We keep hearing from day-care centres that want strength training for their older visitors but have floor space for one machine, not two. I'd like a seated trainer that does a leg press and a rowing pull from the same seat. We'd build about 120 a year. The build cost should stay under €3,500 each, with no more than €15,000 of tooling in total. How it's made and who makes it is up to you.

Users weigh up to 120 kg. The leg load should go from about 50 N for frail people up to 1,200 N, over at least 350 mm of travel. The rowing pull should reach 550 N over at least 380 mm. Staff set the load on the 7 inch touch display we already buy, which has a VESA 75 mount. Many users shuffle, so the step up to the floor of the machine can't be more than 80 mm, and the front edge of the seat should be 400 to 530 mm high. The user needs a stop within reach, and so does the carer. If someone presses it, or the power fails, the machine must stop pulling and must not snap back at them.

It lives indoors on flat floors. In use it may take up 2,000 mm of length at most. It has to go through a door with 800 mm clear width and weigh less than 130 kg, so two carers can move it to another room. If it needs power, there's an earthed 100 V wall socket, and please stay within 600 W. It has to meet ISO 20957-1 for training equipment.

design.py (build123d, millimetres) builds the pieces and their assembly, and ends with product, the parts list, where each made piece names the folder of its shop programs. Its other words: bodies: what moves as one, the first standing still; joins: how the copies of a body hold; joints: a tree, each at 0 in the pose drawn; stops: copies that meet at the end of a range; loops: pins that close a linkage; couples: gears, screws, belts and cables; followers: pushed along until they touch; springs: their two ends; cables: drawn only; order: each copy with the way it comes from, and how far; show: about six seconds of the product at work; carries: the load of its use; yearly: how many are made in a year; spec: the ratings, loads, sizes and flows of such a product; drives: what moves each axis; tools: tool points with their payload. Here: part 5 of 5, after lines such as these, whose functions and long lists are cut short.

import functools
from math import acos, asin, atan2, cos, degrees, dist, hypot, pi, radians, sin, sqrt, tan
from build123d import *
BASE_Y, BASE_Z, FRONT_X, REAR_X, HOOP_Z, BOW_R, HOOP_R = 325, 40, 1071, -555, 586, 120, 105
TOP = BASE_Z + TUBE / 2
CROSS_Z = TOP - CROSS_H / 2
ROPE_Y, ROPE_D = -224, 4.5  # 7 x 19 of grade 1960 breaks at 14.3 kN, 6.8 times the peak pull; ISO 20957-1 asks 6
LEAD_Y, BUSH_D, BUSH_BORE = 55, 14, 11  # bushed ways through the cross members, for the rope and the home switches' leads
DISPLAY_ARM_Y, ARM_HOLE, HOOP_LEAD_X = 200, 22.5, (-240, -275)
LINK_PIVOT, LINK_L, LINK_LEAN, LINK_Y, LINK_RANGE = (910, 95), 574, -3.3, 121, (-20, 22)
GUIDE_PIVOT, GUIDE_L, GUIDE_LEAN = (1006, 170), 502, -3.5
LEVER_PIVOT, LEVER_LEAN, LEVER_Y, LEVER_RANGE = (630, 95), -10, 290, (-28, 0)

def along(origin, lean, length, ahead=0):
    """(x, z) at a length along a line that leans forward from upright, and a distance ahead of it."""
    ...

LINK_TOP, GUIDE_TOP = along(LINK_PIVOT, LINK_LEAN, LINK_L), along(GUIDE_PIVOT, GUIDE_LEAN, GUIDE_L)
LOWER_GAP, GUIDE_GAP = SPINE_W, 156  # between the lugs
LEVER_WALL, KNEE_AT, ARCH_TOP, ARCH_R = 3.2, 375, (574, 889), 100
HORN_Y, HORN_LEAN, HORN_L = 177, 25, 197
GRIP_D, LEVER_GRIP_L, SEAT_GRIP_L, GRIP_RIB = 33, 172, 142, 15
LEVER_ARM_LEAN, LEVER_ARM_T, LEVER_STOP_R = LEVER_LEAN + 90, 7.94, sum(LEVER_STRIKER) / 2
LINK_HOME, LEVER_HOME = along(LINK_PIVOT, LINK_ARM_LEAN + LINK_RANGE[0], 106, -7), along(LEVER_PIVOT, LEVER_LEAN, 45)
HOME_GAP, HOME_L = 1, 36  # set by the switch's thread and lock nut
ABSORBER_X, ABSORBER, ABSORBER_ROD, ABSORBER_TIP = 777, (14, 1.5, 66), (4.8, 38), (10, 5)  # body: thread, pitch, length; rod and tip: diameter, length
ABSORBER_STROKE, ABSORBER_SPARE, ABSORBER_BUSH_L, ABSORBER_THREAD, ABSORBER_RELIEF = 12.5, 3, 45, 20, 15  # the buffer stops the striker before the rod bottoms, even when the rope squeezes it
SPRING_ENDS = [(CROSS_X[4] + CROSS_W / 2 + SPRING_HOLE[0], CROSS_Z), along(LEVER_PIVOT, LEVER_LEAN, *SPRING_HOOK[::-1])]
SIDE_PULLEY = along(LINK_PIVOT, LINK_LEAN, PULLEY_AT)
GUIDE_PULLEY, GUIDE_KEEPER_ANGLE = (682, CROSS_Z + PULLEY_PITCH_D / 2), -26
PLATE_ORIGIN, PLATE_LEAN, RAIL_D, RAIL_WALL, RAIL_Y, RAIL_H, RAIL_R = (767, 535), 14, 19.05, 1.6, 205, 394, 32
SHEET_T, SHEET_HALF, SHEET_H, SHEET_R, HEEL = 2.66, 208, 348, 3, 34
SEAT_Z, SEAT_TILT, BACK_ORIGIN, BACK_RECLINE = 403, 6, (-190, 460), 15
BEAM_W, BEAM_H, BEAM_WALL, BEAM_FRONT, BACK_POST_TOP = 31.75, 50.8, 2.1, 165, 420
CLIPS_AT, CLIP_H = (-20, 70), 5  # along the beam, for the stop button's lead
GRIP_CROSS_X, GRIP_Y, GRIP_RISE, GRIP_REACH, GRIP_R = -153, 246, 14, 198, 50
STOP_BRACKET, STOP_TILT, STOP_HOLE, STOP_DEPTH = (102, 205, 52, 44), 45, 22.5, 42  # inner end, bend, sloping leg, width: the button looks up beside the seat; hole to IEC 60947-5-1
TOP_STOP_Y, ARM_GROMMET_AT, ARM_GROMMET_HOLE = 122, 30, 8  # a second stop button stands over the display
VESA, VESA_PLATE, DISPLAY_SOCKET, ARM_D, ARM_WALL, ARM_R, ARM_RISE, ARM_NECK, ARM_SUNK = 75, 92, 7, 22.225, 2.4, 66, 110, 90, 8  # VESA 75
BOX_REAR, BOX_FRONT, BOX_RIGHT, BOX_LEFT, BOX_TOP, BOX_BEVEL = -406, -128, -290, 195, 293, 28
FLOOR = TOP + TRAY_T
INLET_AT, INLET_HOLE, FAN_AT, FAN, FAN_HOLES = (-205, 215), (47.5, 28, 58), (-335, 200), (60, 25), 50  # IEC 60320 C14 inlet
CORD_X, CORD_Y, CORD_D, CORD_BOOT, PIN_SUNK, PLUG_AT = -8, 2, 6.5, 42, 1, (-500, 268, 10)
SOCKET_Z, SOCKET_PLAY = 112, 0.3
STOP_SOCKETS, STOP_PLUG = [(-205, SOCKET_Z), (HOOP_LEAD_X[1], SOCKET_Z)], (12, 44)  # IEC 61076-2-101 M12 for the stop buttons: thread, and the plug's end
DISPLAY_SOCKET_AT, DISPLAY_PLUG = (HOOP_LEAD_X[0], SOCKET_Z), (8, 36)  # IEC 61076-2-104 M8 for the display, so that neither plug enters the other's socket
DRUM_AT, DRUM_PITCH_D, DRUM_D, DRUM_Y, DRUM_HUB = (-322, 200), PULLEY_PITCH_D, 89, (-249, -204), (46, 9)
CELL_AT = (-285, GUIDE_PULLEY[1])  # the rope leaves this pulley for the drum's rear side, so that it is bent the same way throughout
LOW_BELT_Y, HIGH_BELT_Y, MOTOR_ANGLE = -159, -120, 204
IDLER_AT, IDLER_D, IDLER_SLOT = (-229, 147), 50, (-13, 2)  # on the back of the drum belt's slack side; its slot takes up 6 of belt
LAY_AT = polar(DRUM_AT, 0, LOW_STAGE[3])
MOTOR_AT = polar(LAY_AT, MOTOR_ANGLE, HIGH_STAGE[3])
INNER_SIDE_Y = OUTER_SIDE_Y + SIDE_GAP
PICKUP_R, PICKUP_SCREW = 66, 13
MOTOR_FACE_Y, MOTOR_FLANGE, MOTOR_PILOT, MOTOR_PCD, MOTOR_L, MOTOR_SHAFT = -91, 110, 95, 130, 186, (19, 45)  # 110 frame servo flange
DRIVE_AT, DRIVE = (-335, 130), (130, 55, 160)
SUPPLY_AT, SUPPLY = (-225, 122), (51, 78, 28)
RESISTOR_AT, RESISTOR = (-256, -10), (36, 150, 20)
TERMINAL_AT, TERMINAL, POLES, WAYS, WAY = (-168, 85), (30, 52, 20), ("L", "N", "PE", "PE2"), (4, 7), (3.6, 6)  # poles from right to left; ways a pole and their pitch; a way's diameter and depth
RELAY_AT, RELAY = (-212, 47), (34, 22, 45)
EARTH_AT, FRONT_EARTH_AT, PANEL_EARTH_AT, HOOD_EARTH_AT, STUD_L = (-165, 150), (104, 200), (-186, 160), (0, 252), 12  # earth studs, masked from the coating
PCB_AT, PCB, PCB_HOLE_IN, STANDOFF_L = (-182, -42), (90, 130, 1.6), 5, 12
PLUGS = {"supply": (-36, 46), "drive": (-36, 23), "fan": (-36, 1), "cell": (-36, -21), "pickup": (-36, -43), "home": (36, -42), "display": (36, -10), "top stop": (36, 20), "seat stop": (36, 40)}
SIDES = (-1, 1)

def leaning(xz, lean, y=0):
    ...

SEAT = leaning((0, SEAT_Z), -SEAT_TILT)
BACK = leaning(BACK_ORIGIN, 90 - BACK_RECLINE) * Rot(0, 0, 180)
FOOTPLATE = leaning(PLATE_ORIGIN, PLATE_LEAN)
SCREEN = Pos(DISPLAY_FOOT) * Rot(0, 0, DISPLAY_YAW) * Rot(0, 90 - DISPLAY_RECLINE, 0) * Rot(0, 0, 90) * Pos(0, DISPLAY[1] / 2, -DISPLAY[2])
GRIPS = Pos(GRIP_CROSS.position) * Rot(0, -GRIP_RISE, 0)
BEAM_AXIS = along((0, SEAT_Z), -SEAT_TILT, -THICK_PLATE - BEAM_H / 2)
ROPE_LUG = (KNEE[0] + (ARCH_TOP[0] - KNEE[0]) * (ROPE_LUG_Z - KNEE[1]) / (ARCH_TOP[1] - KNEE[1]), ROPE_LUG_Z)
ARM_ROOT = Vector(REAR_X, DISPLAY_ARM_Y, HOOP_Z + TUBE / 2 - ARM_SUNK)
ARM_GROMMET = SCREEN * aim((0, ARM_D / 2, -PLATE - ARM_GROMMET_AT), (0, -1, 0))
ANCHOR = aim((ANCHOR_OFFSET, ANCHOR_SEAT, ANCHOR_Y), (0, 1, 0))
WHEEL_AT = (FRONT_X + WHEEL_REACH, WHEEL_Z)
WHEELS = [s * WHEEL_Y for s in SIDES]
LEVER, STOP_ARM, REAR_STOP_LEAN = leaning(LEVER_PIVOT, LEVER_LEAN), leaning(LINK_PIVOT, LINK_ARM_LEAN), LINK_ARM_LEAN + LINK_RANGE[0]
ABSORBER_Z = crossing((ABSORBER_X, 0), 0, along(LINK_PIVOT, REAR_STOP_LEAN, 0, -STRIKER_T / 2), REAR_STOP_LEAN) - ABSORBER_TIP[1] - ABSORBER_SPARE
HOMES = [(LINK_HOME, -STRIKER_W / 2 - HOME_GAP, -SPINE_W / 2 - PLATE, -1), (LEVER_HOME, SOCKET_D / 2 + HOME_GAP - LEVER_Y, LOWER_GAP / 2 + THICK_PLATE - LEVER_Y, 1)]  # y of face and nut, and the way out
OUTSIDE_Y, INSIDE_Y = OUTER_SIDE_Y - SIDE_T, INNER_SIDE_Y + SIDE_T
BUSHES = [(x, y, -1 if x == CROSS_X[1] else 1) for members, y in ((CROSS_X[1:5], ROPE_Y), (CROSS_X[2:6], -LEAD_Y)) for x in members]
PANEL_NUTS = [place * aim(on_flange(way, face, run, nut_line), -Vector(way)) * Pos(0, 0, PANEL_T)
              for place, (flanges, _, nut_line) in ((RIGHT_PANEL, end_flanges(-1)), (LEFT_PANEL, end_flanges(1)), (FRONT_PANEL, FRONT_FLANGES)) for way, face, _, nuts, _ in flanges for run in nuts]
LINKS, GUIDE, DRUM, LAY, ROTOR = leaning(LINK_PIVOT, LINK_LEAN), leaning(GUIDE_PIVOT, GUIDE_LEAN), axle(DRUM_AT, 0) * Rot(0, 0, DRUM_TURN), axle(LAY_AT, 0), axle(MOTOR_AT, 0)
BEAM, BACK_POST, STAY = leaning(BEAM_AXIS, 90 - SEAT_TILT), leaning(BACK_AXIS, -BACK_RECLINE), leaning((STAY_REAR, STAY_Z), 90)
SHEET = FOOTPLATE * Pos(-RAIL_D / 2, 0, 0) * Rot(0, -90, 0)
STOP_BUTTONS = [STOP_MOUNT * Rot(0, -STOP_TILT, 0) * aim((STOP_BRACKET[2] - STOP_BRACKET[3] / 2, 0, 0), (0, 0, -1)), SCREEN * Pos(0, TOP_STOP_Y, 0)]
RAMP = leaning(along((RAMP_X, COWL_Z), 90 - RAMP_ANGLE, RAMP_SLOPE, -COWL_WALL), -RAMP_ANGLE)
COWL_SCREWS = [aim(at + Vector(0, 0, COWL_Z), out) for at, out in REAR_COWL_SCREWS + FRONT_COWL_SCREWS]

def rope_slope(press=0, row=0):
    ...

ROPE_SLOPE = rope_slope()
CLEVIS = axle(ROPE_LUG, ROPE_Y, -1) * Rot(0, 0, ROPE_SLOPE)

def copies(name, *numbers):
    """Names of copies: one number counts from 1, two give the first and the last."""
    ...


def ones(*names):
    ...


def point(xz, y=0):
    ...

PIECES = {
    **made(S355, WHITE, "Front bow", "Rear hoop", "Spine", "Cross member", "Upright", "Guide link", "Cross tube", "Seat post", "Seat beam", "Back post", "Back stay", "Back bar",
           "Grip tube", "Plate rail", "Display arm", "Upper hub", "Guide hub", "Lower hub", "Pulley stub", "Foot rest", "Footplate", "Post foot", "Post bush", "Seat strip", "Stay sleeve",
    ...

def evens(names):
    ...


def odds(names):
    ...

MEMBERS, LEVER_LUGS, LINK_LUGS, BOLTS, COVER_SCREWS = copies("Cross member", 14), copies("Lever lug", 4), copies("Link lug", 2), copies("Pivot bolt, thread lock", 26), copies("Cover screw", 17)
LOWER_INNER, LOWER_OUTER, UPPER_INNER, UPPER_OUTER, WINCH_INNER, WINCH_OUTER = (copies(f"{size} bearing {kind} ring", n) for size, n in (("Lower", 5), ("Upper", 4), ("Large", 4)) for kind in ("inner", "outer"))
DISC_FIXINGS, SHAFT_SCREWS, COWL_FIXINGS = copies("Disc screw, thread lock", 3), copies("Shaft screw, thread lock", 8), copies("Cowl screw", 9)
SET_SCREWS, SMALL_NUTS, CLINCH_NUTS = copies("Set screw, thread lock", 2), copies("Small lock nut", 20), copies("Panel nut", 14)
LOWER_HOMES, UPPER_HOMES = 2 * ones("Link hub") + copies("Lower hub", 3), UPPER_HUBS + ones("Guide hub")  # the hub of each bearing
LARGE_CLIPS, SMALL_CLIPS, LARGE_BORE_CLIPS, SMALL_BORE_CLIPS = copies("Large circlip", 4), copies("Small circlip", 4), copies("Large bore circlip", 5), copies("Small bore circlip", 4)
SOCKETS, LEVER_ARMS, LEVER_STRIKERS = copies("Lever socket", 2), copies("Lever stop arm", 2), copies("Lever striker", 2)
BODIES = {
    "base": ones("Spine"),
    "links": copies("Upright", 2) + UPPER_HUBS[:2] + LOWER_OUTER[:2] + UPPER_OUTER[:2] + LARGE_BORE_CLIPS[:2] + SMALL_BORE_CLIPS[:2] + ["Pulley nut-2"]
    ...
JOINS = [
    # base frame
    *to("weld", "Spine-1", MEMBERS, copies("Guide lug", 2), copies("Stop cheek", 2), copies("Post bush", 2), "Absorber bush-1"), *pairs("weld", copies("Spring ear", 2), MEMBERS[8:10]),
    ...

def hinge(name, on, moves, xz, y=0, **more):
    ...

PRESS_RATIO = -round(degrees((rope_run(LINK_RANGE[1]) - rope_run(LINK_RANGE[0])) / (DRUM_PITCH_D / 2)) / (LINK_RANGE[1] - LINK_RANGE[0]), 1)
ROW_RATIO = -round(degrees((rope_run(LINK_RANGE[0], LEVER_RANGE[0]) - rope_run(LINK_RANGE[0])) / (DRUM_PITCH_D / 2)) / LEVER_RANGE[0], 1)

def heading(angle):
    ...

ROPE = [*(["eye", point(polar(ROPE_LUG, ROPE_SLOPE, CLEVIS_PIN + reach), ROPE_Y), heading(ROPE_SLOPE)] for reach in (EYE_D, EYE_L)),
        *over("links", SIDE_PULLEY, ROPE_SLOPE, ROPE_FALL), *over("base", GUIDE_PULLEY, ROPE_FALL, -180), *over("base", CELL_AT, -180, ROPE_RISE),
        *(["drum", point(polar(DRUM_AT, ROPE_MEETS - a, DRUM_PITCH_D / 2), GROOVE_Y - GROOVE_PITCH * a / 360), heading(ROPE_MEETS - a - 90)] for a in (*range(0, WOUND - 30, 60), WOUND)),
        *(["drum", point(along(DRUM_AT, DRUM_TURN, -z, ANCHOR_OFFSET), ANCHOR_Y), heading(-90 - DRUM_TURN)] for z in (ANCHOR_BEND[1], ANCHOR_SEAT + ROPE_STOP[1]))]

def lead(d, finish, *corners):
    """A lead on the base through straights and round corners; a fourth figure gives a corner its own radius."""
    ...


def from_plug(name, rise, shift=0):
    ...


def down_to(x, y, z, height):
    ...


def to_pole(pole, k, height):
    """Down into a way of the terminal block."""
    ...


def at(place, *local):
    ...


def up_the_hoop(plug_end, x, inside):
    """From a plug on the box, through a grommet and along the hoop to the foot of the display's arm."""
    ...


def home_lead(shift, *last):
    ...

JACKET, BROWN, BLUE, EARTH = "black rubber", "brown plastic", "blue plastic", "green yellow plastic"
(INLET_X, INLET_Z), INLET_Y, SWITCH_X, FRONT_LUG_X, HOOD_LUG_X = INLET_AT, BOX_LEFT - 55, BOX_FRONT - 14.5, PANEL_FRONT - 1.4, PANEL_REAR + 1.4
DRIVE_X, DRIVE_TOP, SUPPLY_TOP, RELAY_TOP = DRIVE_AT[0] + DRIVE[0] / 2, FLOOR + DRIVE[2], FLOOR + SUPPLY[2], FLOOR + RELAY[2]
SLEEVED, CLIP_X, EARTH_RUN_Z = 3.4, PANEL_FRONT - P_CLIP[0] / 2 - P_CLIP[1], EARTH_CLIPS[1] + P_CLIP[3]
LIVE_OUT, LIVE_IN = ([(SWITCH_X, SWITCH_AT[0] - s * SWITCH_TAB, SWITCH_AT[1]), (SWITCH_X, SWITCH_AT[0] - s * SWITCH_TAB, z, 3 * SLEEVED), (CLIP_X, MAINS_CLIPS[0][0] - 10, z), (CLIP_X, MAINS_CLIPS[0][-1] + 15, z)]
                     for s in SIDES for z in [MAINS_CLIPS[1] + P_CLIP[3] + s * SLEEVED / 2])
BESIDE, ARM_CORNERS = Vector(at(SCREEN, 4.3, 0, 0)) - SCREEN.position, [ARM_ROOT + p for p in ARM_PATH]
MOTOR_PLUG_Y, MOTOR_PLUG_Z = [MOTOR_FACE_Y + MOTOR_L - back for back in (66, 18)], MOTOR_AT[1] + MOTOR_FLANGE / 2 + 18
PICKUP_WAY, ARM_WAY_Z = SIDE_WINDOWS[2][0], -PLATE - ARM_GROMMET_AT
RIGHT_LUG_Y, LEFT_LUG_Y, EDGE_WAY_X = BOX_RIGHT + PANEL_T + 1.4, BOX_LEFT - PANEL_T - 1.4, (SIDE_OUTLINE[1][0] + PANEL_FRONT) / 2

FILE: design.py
# Mains, 100-240 V, 600 W: cord > inlet with 8 A fuse and filter > switch in the live core > terminal block > 24 V supply, and through the relay's two contacts > servo drive (3 x 1.5 mm2).
# Both cores of the switch wear a sleeve as second insulation. They rise from flag terminals, and run in three screwed clips along the top of the front panel, over 20 from the lay wheel and its belt.
# Earth: inlet > stud on the tray > the block's two PE poles > drive, supply, and a stud each on the hood and the three panels; the right panel's lead is clipped under the lay wheel. The frame carries 24 V only.
# Each earth lead has a ring terminal and a toothed washer under its nut, and each other lead a plug or spade at its end; the hood's is unplugged as the hood slides back
# Motor: servo drive, 12 A peak, by 4 x 1.5 mm2; its encoder by a screened lead; what the user drives back goes to the 150 W braking resistor.
# The relay's coil (24 V, 0.1 A) is fed from the supply through the resistor's thermal switch, so that a hot resistor takes the drive off the mains.
# 24 V, 1.1 A, from the supply to the controller board: display 0.2 A (RS-485), fan 0.1 A (MOSFET), two home switches (divider inputs), stop circuit.
# 5 V, 0.5 A, from the board's converter: processor, RS-485 to drive and display, load cell (bridge amplifier), encoder pickup (two inputs).
# The stop buttons plug into two M12 sockets on the box, which may be swapped, and the display into an M8 socket; on the board, no two leads share a kind of header.
# The leads through the hoop and through the bushes are threaded with their contacts crimped on, and these are then clicked into their keyed housings
# Stop: the NC contacts of the two buttons, in series, feed the drive's two safe-torque-off inputs with 24 V by copper alone. The motor then pulls no more, but its dynamic brake, through the locked clutch,
# still resists a quick push or pull, so that knees and arms do not snap. Its weight and the rewind spring bring the plate back onto the shock absorber, except from the last 7 degrees of its stroke,
# where it is over centre and rests on its front buffer; the return springs take the lever home.
CABLES = [
    {"d": ROPE_D, "finish": "#b9b4a8 paint", "through": ROPE},
    lead(CORD_D, JACKET, PLUG_AT, *down_to(INLET_X + CORD_X, *PLUG_AT[1:], INLET_Z - CORD_Y)[::-1], (INLET_X + CORD_X, BOX_LEFT - PIN_SUNK, INLET_Z - CORD_Y)),
    lead(SLEEVED, BROWN, *LIVE_IN[:-1], (CLIP_X, 85, LIVE_IN[-1][2]), (INLET_X - 12, 105, 240), (INLET_X - 12, INLET_Y - 18, INLET_Z), (INLET_X - 12, INLET_Y, INLET_Z)),
    lead(SLEEVED, BROWN, *LIVE_OUT, *to_pole("L", 3, 250)),
    lead(2.6, BLUE, (INLET_X, INLET_Y, INLET_Z), (INLET_X, 100, INLET_Z), *to_pole("N", 3, INLET_Z)),
    lead(2.6, EARTH, (INLET_X + 12, INLET_Y, INLET_Z), (INLET_X + 12, INLET_Y - 15, INLET_Z), (INLET_X + 12, INLET_Y - 15, 170), *down_to(*EARTH_AT, TOP + STUD_L, 160)),
    lead(2.6, EARTH, (EARTH_AT[0], EARTH_AT[1] - 2, FLOOR + 5), (EARTH_AT[0], EARTH_AT[1] - 18, FLOOR + 5), (EARTH_AT[0], EARTH_AT[1] - 24, 100), *to_pole("PE2", 2, 100)),
    lead(2.6, EARTH, (FRONT_LUG_X, FRONT_EARTH_AT[0], FRONT_EARTH_AT[1] - 4), (FRONT_LUG_X, FRONT_EARTH_AT[0], 140), *to_pole("PE2", 3, 112)),
    lead(2.6, EARTH, (HOOD_LUG_X, HOOD_EARTH_AT[0] - 4, HOOD_EARTH_AT[1]), *((x, -24, HOOD_EARTH_AT[1]) for x in (HOOD_LUG_X, TERMINAL_AT[0])), *to_pole("PE", 2, HOOD_EARTH_AT[1])),
    lead(2.6, EARTH, (PANEL_EARTH_AT[0] + 4, RIGHT_LUG_Y, PANEL_EARTH_AT[1]), (-168, RIGHT_LUG_Y, PANEL_EARTH_AT[1]), (EDGE_WAY_X, OUTSIDE_Y - 9, EARTH_RUN_Z), (EDGE_WAY_X, 80, EARTH_RUN_Z), *to_pole("PE", 3, EARTH_RUN_Z)),
    lead(2.6, EARTH, (PANEL_EARTH_AT[0] - 4, LEFT_LUG_Y, PANEL_EARTH_AT[1]), (-206, LEFT_LUG_Y, PANEL_EARTH_AT[1]), *to_pole("PE2", 1, 132)),
    lead(2.6, EARTH, (DRIVE_X, DRIVE_AT[1], 120), (DRIVE_X + 25, DRIVE_AT[1], 120), *to_pole("PE2", 0, 120)),
    *(lead(2.6, colour, *down_to(RELAY_AT[0] + 9, RELAY_AT[1] + 5 * s, RELAY_TOP, 124)[::-1], *to_pole(pole, 1, 124)) for colour, pole, s in zip((BROWN, BLUE), POLES, SIDES)),
    *(lead(2.6, colour, *down_to(SUPPLY_AT[0] + 17, SUPPLY_AT[1] - 34 + 10 * k, SUPPLY_TOP, 102)[::-1], *to_pole(POLES[k], 0, 102)) for k, colour in enumerate((BROWN, BLUE, EARTH))),
    lead(7, JACKET, *down_to(RELAY_AT[0] - 9, RELAY_AT[1], RELAY_TOP, 135)[::-1], (DRIVE_X + 40, DRIVE_AT[1] - 15, 135), (DRIVE_X, DRIVE_AT[1] - 15, 135)),
    lead(3.5, JACKET, *((RELAY_AT[0], y, FLOOR + 22) for y in (SUPPLY_AT[1] - SUPPLY[1] / 2, RELAY_AT[1] + RELAY[1] / 2))),
    lead(3.5, "white plastic", *((x, RELAY_AT[1], FLOOR + 12) for x in (RELAY_AT[0] - RELAY[0] / 2, RESISTOR_AT[0] + RESISTOR[0] / 2))),
    lead(8, "#e07818 plastic", *down_to(DRIVE_X - 20, DRIVE_AT[1] - 17, DRIVE_TOP, 268)[::-1], *down_to(MOTOR_AT[0], MOTOR_PLUG_Y[0], MOTOR_PLUG_Z, 268)),
    lead(6, "grey plastic", *down_to(MOTOR_AT[0], DRIVE_AT[1] - 8, DRIVE_TOP, 246)[::-1], *down_to(MOTOR_AT[0], MOTOR_PLUG_Y[1], MOTOR_PLUG_Z, 246)),
    lead(5, JACKET, (DRIVE_X, DRIVE_AT[1] - 20, 150), (DRIVE_X + 20, DRIVE_AT[1] - 20, 150), *down_to(DRIVE_X + 20, RESISTOR_AT[1] + 60, FLOOR + RESISTOR[2], 150)),
    lead(3.5, JACKET, *from_plug("supply", 106), (SUPPLY_AT[0] - 10, 30, 106), *down_to(SUPPLY_AT[0] - 10, SUPPLY_AT[1] - 33, SUPPLY_TOP, 106)),
    lead(5, JACKET, *from_plug("drive", 176), (DRIVE_X + 35, DRIVE_AT[1] - 10, 176), (DRIVE_X, DRIVE_AT[1] - 10, 176)),
    lead(3, JACKET, *from_plug("fan", 192), (DRIVE_X + 25, BOX_LEFT - 15, 192), (FAN_AT[0] + FAN[0] / 2, BOX_LEFT - 15, 192)),
    lead(4, JACKET, *from_plug("cell", CELL_AT[1]), (-252, -122, CELL_AT[1]), point(CELL_AT, -122), point(CELL_AT, INSIDE_Y + 26)),
    lead(3, JACKET, *from_plug("pickup", 99), (-240, -138, 99), (PICKUP_WAY[0], -138, 99), point(PICKUP_WAY, -165), point(PICKUP_WAY, INNER_SIDE_Y - 12), (PICKUP_WAY[0], INNER_SIDE_Y - 12, DRUM_AT[1] - PICKUP_R - 7)),
    home_lead(-1.6, (LEVER_HOME[0], -1.6 - LEAD_Y, CROSS_Z), point(LEVER_HOME, -1.6 - LEAD_Y), point(LEVER_HOME, HOMES[1][1] + HOME_L)),
    home_lead(1.6, (LINK_HOME[0], 1.6 - LEAD_Y, CROSS_Z), (LINK_HOME[0], -84, TOP + 10), point(LINK_HOME, -84), point(LINK_HOME, HOMES[0][1] - HOME_L)),
    *(lead(4, JACKET, *from_plug(name, z), (PCB_AT[0] + PLUGS[name][0], y, z), point(socket, y), point(socket, BOX_LEFT - 10))
      for name, socket, y, z in (("seat stop", STOP_SOCKETS[0], 140, SOCKET_Z), ("display", DISPLAY_SOCKET_AT, 157, 154), ("top stop", STOP_SOCKETS[1], 169, 141))),
    lead(4, JACKET, *up_the_hoop(DISPLAY_PLUG[1], HOOP_LEAD_X[0], 0), (*tuple(ARM_ROOT + BESIDE)[:2], HOOP_Z), *((*(p + BESIDE), ARM_R) for p in ARM_CORNERS[1:3]),
         at(SCREEN, 4.3, 0, -22), at(SCREEN, 0, 0, -8), at(SCREEN, 0, 0, DISPLAY_SOCKET)),
    lead(4, JACKET, *up_the_hoop(STOP_PLUG[1], HOOP_LEAD_X[1], 4.2), (REAR_X, DISPLAY_ARM_Y, HOOP_Z - 4.2), *((*p, ARM_R) for p in ARM_CORNERS[1:3]), (*at(SCREEN, 0, -5, ARM_WAY_Z), 12),
         *(at(SCREEN, 0, y, z) for y, z in ((40, ARM_WAY_Z), (80, -STOP_DEPTH - 20), (TOP_STOP_Y, -STOP_DEPTH - 20), (TOP_STOP_Y, -STOP_DEPTH)))),
    lead(5, JACKET, point(STOP_SOCKETS[0], BOX_LEFT + STOP_PLUG[1]), point(STOP_SOCKETS[0], 261), (-70, 234, 108, 60), (-22, 230, 186, 40), (-66, 222, 230, 40),
         *(point(along(BEAM_AXIS, 90 - SEAT_TILT, reach), BEAM_W / 2 + CLIP_H) for reach in (CLIPS_AT[0] - 45, CLIPS_AT[1] + 45)), *(at(STOP_BUTTONS[0], 0, 0, -STOP_DEPTH - by) for by in (14, 0))),
]

# ---------------------------------------------------------------- order of assembly
UP, DOWN, LEFT, RIGHT, FORE, AFT = (0, 0, 1), (0, 0, -1), (0, 1, 0), (0, -1, 0), (1, 0, 0), (-1, 0, 0)


def put(names, way=None, travel=40):
    names = [names] if isinstance(names, str) else list(names)
    return {"put": names, "from": [round(v, 5) for v in way], "travel": travel} if way else {"put": names}


def sides(names, travel=40):
    """Pairs of copies, one from the right and one from the left."""
    return [put(odds(names), RIGHT, travel), put(evens(names), LEFT, travel)]


def group(name, *steps):
    return {"group": name, "steps": list(steps)}


def axis_of(place, way=UP):
    return tuple((place * Pos(way)).position - place.position)


def each(names, ways, travel=20):
    return [put(name, way, travel) for name, way in zip(names, ways)]


def bearing(size, k, way):
    """Pressed into its hub, with a circlip behind it."""
    return [put([f"{size} bearing {kind} ring-{k}" for kind in ("inner", "outer")], way, 35), put(f"{'Large' if size == 'Lower' else 'Small'} bore circlip-{k}", way, 20)]


def held_shaft(shaft, clips, travel):
    """From the left into the right-hand bearing, with its inner circlip on; then the outer one."""
    name = shaft.lower()
    return [group(name, put(shaft), put(clips[0], RIGHT, 40)), put(f"@{name}", LEFT, travel), put(clips[1], RIGHT, 20)]


def stop(k, way):
    return [group(f"stop {k}", put(f"Stop pin-{k}"), put(f"Stop buffer-{k}", LEFT, 55)), put(f"@stop {k}", way, 200)]


def stops(first, last):
    return [step for k in range(first, last + 1) for step in (*stop(k, UP), *sides(BOLTS[6 + 2 * k:8 + 2 * k], 21))]


def panel_group(name, nuts, stud, out, *fittings):
    clinched = each(CLINCH_NUTS[nuts], [axis_of(p) for p in PANEL_NUTS[nuts]], 5)
    return group(name, put(f"{name.capitalize()}-1"), *clinched, put(f"Earth stud-{stud}", out), put(f"Earth nut-{stud}", back(out)), *fittings)


def stop_button_in(k):
    return [put(f"{name}-{k}", axis_of(STOP_BUTTONS[k - 1], way), 20) for name, way in (("Emergency stop button", UP), ("Stop contacts", DOWN))]


def pad(name, place, nuts):
    up = axis_of(place)
    return group(name, put(f"{name} board-1"), put(nuts, up), put(f"{name} foam-1", up), put(f"{name} cover-1", up, 70))


LINK_UP, GUIDE_UP, LEVER_UP, PLATE_OUT, SEAT_UP, BACK_OUT = (axis_of(p) for p in (LINKS, GUIDE, LEVER, SHEET, SEAT, BACK))
HORN_UP, BEAM_FORE, POST_UP, LEVER_FORE = (axis_of(p) for p in (leaning(ARCH_TOP, HORN_LEAN), BEAM, BACK_POST, leaning(LEVER_PIVOT, LEVER_ARM_LEAN)))
back = lambda way: tuple(-v for v in way)

ORDER = [
    # the base is welded; lugs, forks and cheeks are set up to 0.3 wide, and their bolts draw them in
    put("Spine-1"), put(copies("Post bush", 2) + ones("Absorber bush"), UP, 50), *sides(MEMBERS), put(copies("Spring ear", 2), FORE), put("Front bow-1", FORE, 1000), put("Rear hoop-1", AFT, 600), put(copies("Foot boss", 6), DOWN), put(copies("Wheel fork", 4), FORE),
    put(copies("Pulley cheek", 2), UP), put("Keeper pin-1", LEFT), put("Foot rest-1", UP), put(LEVER_LUGS + LINK_LUGS + copies("Guide lug", 2) + copies("Stop cheek", 2), UP), put(copies("Top tab", 5) + copies("Skirt tab", 2), UP, 100),
    put(copies("Tower plate", 2), AFT), put(copies("Hoop cheek", 2), UP), put("Display arm-1", UP), put("Display plate-1", axis_of(SCREEN)),
    # after coating: the spine's plug, rivet nuts, bushes, feet and wheels
    put("Spine plug-1", AFT, 20), put(copies("Rivet nut", 6), UP, 20), *sides(copies("Side rivet nut", 2) + copies("Bow rivet nut", 2)), *each(copies("Cable bush", 8), [(way, 0, 0) for _, _, way in BUSHES], 50),
    *(step for k in range(1, 7) for step in (group(f"foot {k}", put(f"Levelling foot-{k}"), put(f"Foot nut-{k}", UP)), put(f"@foot {k}", DOWN))),
    *(put([f"Transport wheel-{k}", f"Wheel bush-{k}"], FORE, 60) for k in (1, 2)), put(copies("Wheel bolt", 2), RIGHT, 55), put(copies("Lock nut", 2), LEFT),
    # the load unit is built on its tray; the belts are endless, and are looped over their wheels as these go on
    group("drum", put("Drum shaft-1"), put("Drum key-1", axis_of(DRUM, FORE)), put("Rope drum-1", LEFT, 120), put(SET_SCREWS[0], axis_of(DRUM, FORE)), put("Encoder disc-1", LEFT, 70), put(DISC_FIXINGS, LEFT)),
    group("inner plate", put("Inner plate-1"), *(put([WINCH_INNER[k], WINCH_OUTER[k]], RIGHT) for k in (1, 3)), put("Keeper dowel-1", RIGHT, 60), put("Load cell-1", LEFT), put(copies("Cell screw, thread lock", 4), LEFT),
          put(ones("Belt idler", "Idler axle"), LEFT), put("Idler washer-1", RIGHT), put("Idler bolt, thread lock-1", RIGHT)),
    group("outer plate", put("Outer plate-1"), *(put([WINCH_INNER[k], WINCH_OUTER[k]], LEFT) for k in (0, 2)), put(copies("Keeper dowel", 2, 4), LEFT, 60)),
    group("winch", put("@inner plate"), put("@drum", RIGHT, 50), put("Encoder pickup-1", DOWN, 25), put(copies("Small screw", 3, 4), RIGHT, 10),
          put(["Rope pulley-3", "Pulley bush-3"], RIGHT), put("Cell bolt, thread lock-1", RIGHT, 45), put(["Lay shaft-1", *copies("Tie rod", 3)], RIGHT, 80), put("@outer plate", RIGHT, 50),
          put(copies("Tie washer", 3), RIGHT), put(SHAFT_SCREWS[2:5], RIGHT), put(copies("Tie washer", 4, 6), LEFT), put(SHAFT_SCREWS[5:], LEFT),
          put(ones("Rewind case", "Rewind arbor"), RIGHT), put(COVER_SCREWS[14:], RIGHT), put(copies("Shaft spacer", 2), LEFT, 80), put("Wheel key-1", axis_of(DRUM, FORE)), put("Lay key-1", FORE),
          put("Drum belt wheel-1", LEFT), put("Lay pinion-1", LEFT, 70), {"put": ones("Drum belt"), "in_place": "wound"}, put("Clutch key-1", FORE),
          group("clutch wheel", put("Lay belt wheel-1"), put("Ring key-1", LEFT), put("Sprag clutch-1", LEFT), put("Clutch circlip-1", LEFT, 20)), put("@clutch wheel", LEFT), put(copies("End washer", 2), LEFT), put(SHAFT_SCREWS[:2], LEFT)),
    group("motor", put(ones("Servo motor", "Motor shaft")), put("Motor pinion-1", RIGHT, 45), put(SET_SCREWS[1], UP), put("Motor bracket-1", RIGHT, 60), put(copies("Motor screw, thread lock", 4), LEFT, 25)),
    panel_group("right panel", slice(0, 4), 3, RIGHT),
    panel_group("left panel", slice(4, 8), 4, LEFT, put(copies("Inlet nut", 2), RIGHT), put("Mains inlet-1", LEFT, 60), put(copies("Small screw", 2), LEFT),
                put("Fan-1", RIGHT), put(copies("Fan screw", 4), LEFT), put(SMALL_NUTS[:4], RIGHT), put(copies("Panel socket", 2) + ones("Display socket"), LEFT), put(copies("Socket nut", 2) + ones("Display socket nut"), RIGHT)),
    panel_group("front panel", slice(8, 14), 2, FORE, put(ones("Mains switch", "Grommet") + copies("Clip stud", 6), FORE), put(copies("P clip", 6), AFT), put(SMALL_NUTS[14:], AFT)),
    group("load unit", put("Tray-1"), put(copies("Standoff", 4) + copies("Unit stud", 10) + copies("Bracket stud", 2) + ones("Earth stud"), DOWN),
          put(ones("Servo drive", "Power supply", "Braking resistor", "Terminal block", "Mains relay", "Earth nut", "Controller board"), UP), put(SMALL_NUTS[4:14], UP), put(copies("Small screw", 5, 8), UP),
          put("@motor", UP, 200), put(copies("Bracket washer", 2), UP, 20), put(copies("Bracket nut", 2), UP, 20),
          put("@winch", UP, 200), put(copies("Plate screw, thread lock", 4), DOWN), {"put": ones("Motor belt"), "in_place": "wound"},
          put("@left panel", LEFT, 80), put("@right panel", RIGHT), put(COVER_SCREWS[10:14], DOWN), put("@front panel", FORE), *sides(COVER_SCREWS[6:10], 15)),
    # the rope comes made up and proof-loaded: its stop is threaded from the front through the bushes, and the rope is laid into the drum's slot and wound on
    put("@load unit", UP, 100), put(copies("Box screw, thread lock", 4), UP, 250), put(copies("Tube grommet", 2), RIGHT), put("Arm grommet-1", axis_of(ARM_GROMMET, DOWN), 10), put("Rope stop-1", axis_of(DRUM * ANCHOR), 55),
    # deck and hand lever; the bearing seats are bored after welding
    *sides(copies("Deck packing", 4)), put("Deck-1", UP), put(copies("Deck screw", 2), UP), *sides(copies("Deck washer", 4)), *sides(copies("Deck screw", 3, 6)), *sides(copies("Deck cap", 4)),
    *(group(f"socket {k + 1}", put(SOCKETS[k]), put(LOWER_HOMES[3 + k], back(LEVER_UP)), put(LEVER_ARMS[k], LEVER_FORE), put(LEVER_STRIKERS[k], LEVER_FORE)) for k in (0, 1)),
    group("lever", put("Lever arch-1"), put(copies("Horn", 2), HORN_UP), put("Rope lug-1", RIGHT, 100), *(put(f"@socket {k}", back(LEVER_UP), 130) for k in (1, 2)),
          *bearing("Lower", 4, RIGHT), *held_shaft("Lower shaft-2", LARGE_CLIPS[2:], 60), *bearing("Lower", 5, LEFT), put("Lower shaft-3", LEFT, 60)),
    *stops(5, 6), put("@lever", UP, 220), *sides(BOLTS[4:8], 21), put(copies("Return spring", 2), DOWN, 25), *stops(3, 4),
    put(["Rope pulley-2", "Pulley bush-2"], UP, 100), put("Pulley nut-1", UP, 100), put("Pulley bolt-1", LEFT, 55),
    # links, cowls and footplate; the rear cowl is slipped onto the uprights, and goes in with them
    put(ones("Shock absorber", "Absorber rod"), UP, 50), put("Absorber nut-1", UP), *stops(1, 1), *sides(copies("Home switch", 2)), *sides(copies("Switch nut", 2)),
    group("links", put("Link hub-1"), put("Link stop arm-1", LEFT, 160), put("Link striker-1", axis_of(STOP_ARM)), group("ladder", put("Cross tube-1"), *sides(copies("Upright", 2))), put("@ladder", LINK_UP),
          put(copies("Upper hub", 2), LINK_UP), put("Pulley stub-1", RIGHT), put("Fork plate-1", RIGHT), put("Pulley fork-1", RIGHT),
          *bearing("Lower", 1, RIGHT), *held_shaft("Link shaft-1", LARGE_CLIPS[:2], 300), *bearing("Lower", 2, LEFT),
          *bearing("Upper", 1, RIGHT), *held_shaft("Upper shaft-1", SMALL_CLIPS[:2], 80), *bearing("Upper", 2, LEFT), put("Upper shaft-2", RIGHT, 80)),
    {"put": ["@links", "Rear cowl-1"], "path": [[0, 0, 250], [700, 0, 0]]}, *sides(BOLTS[:2], 21), *stop(2, FORE), *({"put": [bolt], "path": [[0, s * 45, 0], [250, 0, 0]]} for bolt, s in zip(BOLTS[10:12], SIDES)),
    *each(COWL_FIXINGS[:3], [axis_of(p) for p in COWL_SCREWS[:3]]),
    # the rope is laid into the open end of the cowl's slot and into the fork, and the side pulley goes in behind it
    put(["Rope pulley-1", "Pulley bush-1"], AFT, 100), put("Fork stud, thread lock-1", RIGHT, 55), put("Fork washer-1", RIGHT), put("Pulley nut-2", RIGHT),
    group("guide", put("Guide link-1"), put("Lower hub-1", back(GUIDE_UP)), put("Guide hub-1", GUIDE_UP), *bearing("Lower", 3, LEFT), put("Lower shaft-1", LEFT, 60),
          *bearing("Upper", 3, RIGHT), *held_shaft("Guide shaft-1", SMALL_CLIPS[2:], GUIDE_GAP), *bearing("Upper", 4, LEFT)),
    put("@guide", FORE, 100), *sides(BOLTS[2:4], 21),
    group("footplate", put("Footplate-1"), put("Heel rod-1", PLATE_OUT), put(["Plate rail-1", *copies("Outer bracket", 2), *copies("Inner bracket", 2)], back(PLATE_OUT)), put(copies("Rail plug", 2), axis_of(FOOTPLATE, DOWN)), put("Plate tread-1", PLATE_OUT)),
    put("@footplate", UP, 250), *({"put": pick(names), "path": [[0, s * 25, 0], [60, 0, 300]]} for names in (BOLTS[20:], copies("Bolt cap", 6)) for pick, s in ((odds, -1), (evens, 1))),
    {"put": ones("Front cowl"), "path": [[0, 0, 15], [260, 0, 0]]}, *each(COWL_FIXINGS[3:], [axis_of(p) for p in COWL_SCREWS[3:]]),
    group("clevis", put("Rope clevis-1"), put("Clevis bush-1", LEFT, 20)), put("@clevis", LEFT, 10), put("Clevis screw, thread lock-1", LEFT, 45),
    put("Rope eye-1", axis_of(CLEVIS, FORE), 25), put("Eye bolt-1", LEFT, 30), put("Eye nut-1", RIGHT, 15), put(copies("Lever grip", 2), HORN_UP, 190),
    # seat, display and treads
    group("seat frame", put("Seat beam-1"), put("Seat post-1", DOWN), put("Post foot-1", DOWN), put("Back post-1", POST_UP), put("Back stay-1", AFT), put(copies("Stay sleeve", 2), LEFT), put(copies("Seat strip", 2) + ones("Grip tube"), SEAT_UP), *sides(copies("Grip saddle", 2) + copies("Seat gusset", 4), 10),
          put(copies("Back bar", 2), BACK_OUT), put("Stop bracket-1", back(SEAT_UP)), *each(copies("Beam plug", 3), [BEAM_FORE, POST_UP, AFT]), *sides(copies("Bar plug", 4)[::-1]),
          put(copies("Seat grip", 2), axis_of(GRIPS, FORE), 160), *stop_button_in(1), put(copies("Cable clip", 2), LEFT)),
    put("@seat frame", UP, 100), put(copies("Post screw, thread lock", 2), UP, 33), put(copies("Stay bolt", 2), RIGHT, 60), put(copies("Lock nut", 3, 4), LEFT), put(copies("Small cap", 2), RIGHT),
    pad("Back", BACK, copies("T nut", 5, 8)), put("@Back", BACK_OUT), put(copies("Back screw, thread lock", 4), back(BACK_OUT)),
    pad("Seat", SEAT, copies("T nut", 4)), put("@Seat", SEAT_UP, 20), put(copies("Seat screw, thread lock", 4), back(SEAT_UP), 20),
    put(ones("Display", "Display glass"), axis_of(SCREEN)), put(copies("Display screw", 4), axis_of(SCREEN, DOWN), 12), *stop_button_in(2),
    put(copies("Rear tread", 2) + copies("Front tread", 2), UP, 10), put("Ramp tread-1", axis_of(RAMP), 10),
    # the leads are plugged in with the box still open; the hood goes on last, from behind, and comes off that way for service
    {"put": ones("Cable tie"), "in_place": "tied"}, put(copies("Lead plug", 2) + ones("Display plug"), LEFT, 20), put("Cord connector-1", LEFT, 20), put("Mains plug-1", AFT),
    group("hood", put("Hood-1"), put("Earth stud-5", AFT), put("Earth nut-5", FORE)),
    put("@hood", AFT, 300), put(COVER_SCREWS[:4], AFT), put(COVER_SCREWS[4:6], UP, 12), put(copies("Corner guard", 2), FORE),
]

GRIP_POINT, PLATE_POINT = along(ARCH_TOP, HORN_LEAN, HORN_L - LEVER_GRIP_L / 2), along(PLATE_ORIGIN, PLATE_LEAN, SHEET_H / 2, -RAIL_D / 2 - SHEET_T)

def eye_swing(press, row):
    """The eye follows the rope."""
    return round(ROPE_SLOPE - rope_slope(press, row) - row)


def pose(press, row, seconds):
    return {"move": {"leg press": press, "row": row, "eye swing": eye_swing(press, row)}, "seconds": seconds}


EYE_RANGE = [end(eye_swing(press, row) for press in (*LINK_RANGE, 0) for row in LEVER_RANGE) for end in (min, max)]


product = {
    "name": "Leg press and rowing trainer for rehabilitation",
    "yearly": 120,
    "pieces": PIECES,
    "bodies": BODIES,
    "joins": JOINS,
    "joints": [
        hinge("leg press", "base", "links", LINK_PIVOT, range=list(LINK_RANGE)),
        hinge("plate tilt", "links", "footplate", LINK_TOP),
        hinge("guide swing", "base", "guide", GUIDE_PIVOT),
        {"name": "absorber stroke", "type": "slide", "on": "base", "moves": "absorber rod", "at": [ABSORBER_X, 0, ABSORBER_Z], "axis": UP, "range": [-ABSORBER_STROKE, 0]},
        hinge("row", "base", "lever", LEVER_PIVOT, range=list(LEVER_RANGE)),
        hinge("eye swing", "lever", "eye", ROPE_LUG, ROPE_Y, range=EYE_RANGE, holds_by="load"),
        hinge("side pulley", "links", "side pulley", SIDE_PULLEY, ROPE_Y),
        hinge("guide pulley", "base", "guide pulley", GUIDE_PULLEY, ROPE_Y),
        hinge("cell pulley", "base", "cell pulley", CELL_AT, ROPE_Y),
        hinge("drum", "base", "drum", DRUM_AT, ROPE_Y),
        hinge("lay shaft", "base", "lay", LAY_AT, ROPE_Y),
        hinge("idler", "base", "idler", IDLER_AT, LOW_BELT_Y),
        hinge("rotor", "base", "rotor", MOTOR_AT, MOTOR_FACE_Y),
        *(hinge(name, "base", name, WHEEL_AT, y) for name, y in zip(("right wheel", "left wheel"), WHEELS)),
    ],
    "loops": [{"between": ["footplate", "guide"], "at": point(GUIDE_TOP), "axis": [0, 1, 0]}],
    "followers": [{"joint": "absorber stroke", "between": ["Absorber rod-1", "Link striker-1"], "toward": 1}],
    "springs": [{"copy": spring, "from": ["base", point(SPRING_ENDS[0], s * LEVER_Y)], "to": ["lever", point(SPRING_ENDS[1], s * LEVER_Y)]} for spring, s in zip(copies("Return spring", 2), SIDES)],
    "stops": [{"joint": joint, "at": at, "between": [piece, f"Stop buffer-{k}"]} for joint, at, piece, k in (
        ("leg press", LINK_RANGE[0], "Link striker-1", 1), ("leg press", LINK_RANGE[1], "Link striker-1", 2), ("row", LEVER_RANGE[0], "Lever striker-1", 3), ("row", LEVER_RANGE[1], "Lever striker-1", 5))],
    "couples": [  # one rope serves both exercises, so the drum turns by the sum of the first two; each ratio is the mean over its stroke
        {"follows": "drum", "drive": "row", "ratio": ROW_RATIO, "cable": True},
        {"follows": "drum", "drive": "leg press", "ratio": PRESS_RATIO, "cable": True},
        {"follows": "lay shaft", "drive": "drum", "between": ["Lay pinion-1", "Drum belt wheel-1"], "belt": "Drum belt-1"},
        {"follows": "rotor", "drive": "lay shaft", "between": ["Motor pinion-1", "Lay belt wheel-1"], "belt": "Motor belt-1"},
    ],
    # 5.3 N m through 11.25:1 at 90 % on the 90 mm drum, with the rewind spring, is 1200 N in the rope, and 2100 N for seconds. It only pulls, and loads the hand lever as well: 550 to 680 N at the grips.
    # Its arm about the links' pivot grows from 384 at the rear stop to 680; the ratings are those at the rear stop, where they are least. The controller levels the load by encoder
    # and load cell: 1200 N square on the plate takes 1340 N of rope at the very start, and about 1020 from the middle of the stroke on.
    "drives": [{"joint": "leg press", "by": ["Servo motor-1", "Motor shaft-1"], "rated": 460, "peak": 800, "speed": 50}],
    "tools": [{"on": "Footplate-1", "at": point(PLATE_POINT), "payload_kg": 120}],  # a push of 1200 N on the plate, not a weight on it
    "carries": [{"on": ["Seat board-1"], "newtons": 1200}, {"on": ["Deck-1"], "newtons": 1200}, {"on": ["Back board-1"], "newtons": 1200, "way": AFT}],
    "cables": CABLES,
    "order": ORDER,
    "show": [pose(LINK_RANGE[0], 0, 0.7), pose(0, 0, 0.6), pose(LINK_RANGE[1], 0, 0.7), pose(0, 0, 0.6), pose(LINK_RANGE[0], 0, 0.6),
             pose(LINK_RANGE[0], LEVER_RANGE[0], 1.2), pose(LINK_RANGE[0], 0, 1.2), pose(0, 0, 0.7)],
    "spec": {"grams": 115000,
             "size": [1760, 707, 1080], "volts": 100, "watts": 600, "mates": [["Display plate-1", "VESA 75"]],
             "loads": [{"on": "Footplate-1", "newtons": 2000, "way": back(PLATE_OUT), "at": point(PLATE_POINT)}, {"on": "Foot rest-1", "newtons": 1200, "way": axis_of(RAMP, DOWN)},
                       {"on": "Rope lug-1", "newtons": 1340, "way": heading(ROPE_SLOPE), "at": point(ROPE_LUG, ROPE_Y)},
                       {"on": "Grip tube-1", "newtons": 600, "way": DOWN, "at": list((GRIPS * Pos(GRIP_REACH - SEAT_GRIP_L / 2, -GRIP_Y, 0)).position)},
                       *({"on": horn, "newtons": 340, "way": AFT, "at": point(GRIP_POINT, s * HORN_Y)} for horn, s in zip(copies("Horn", 2), SIDES))]},
}
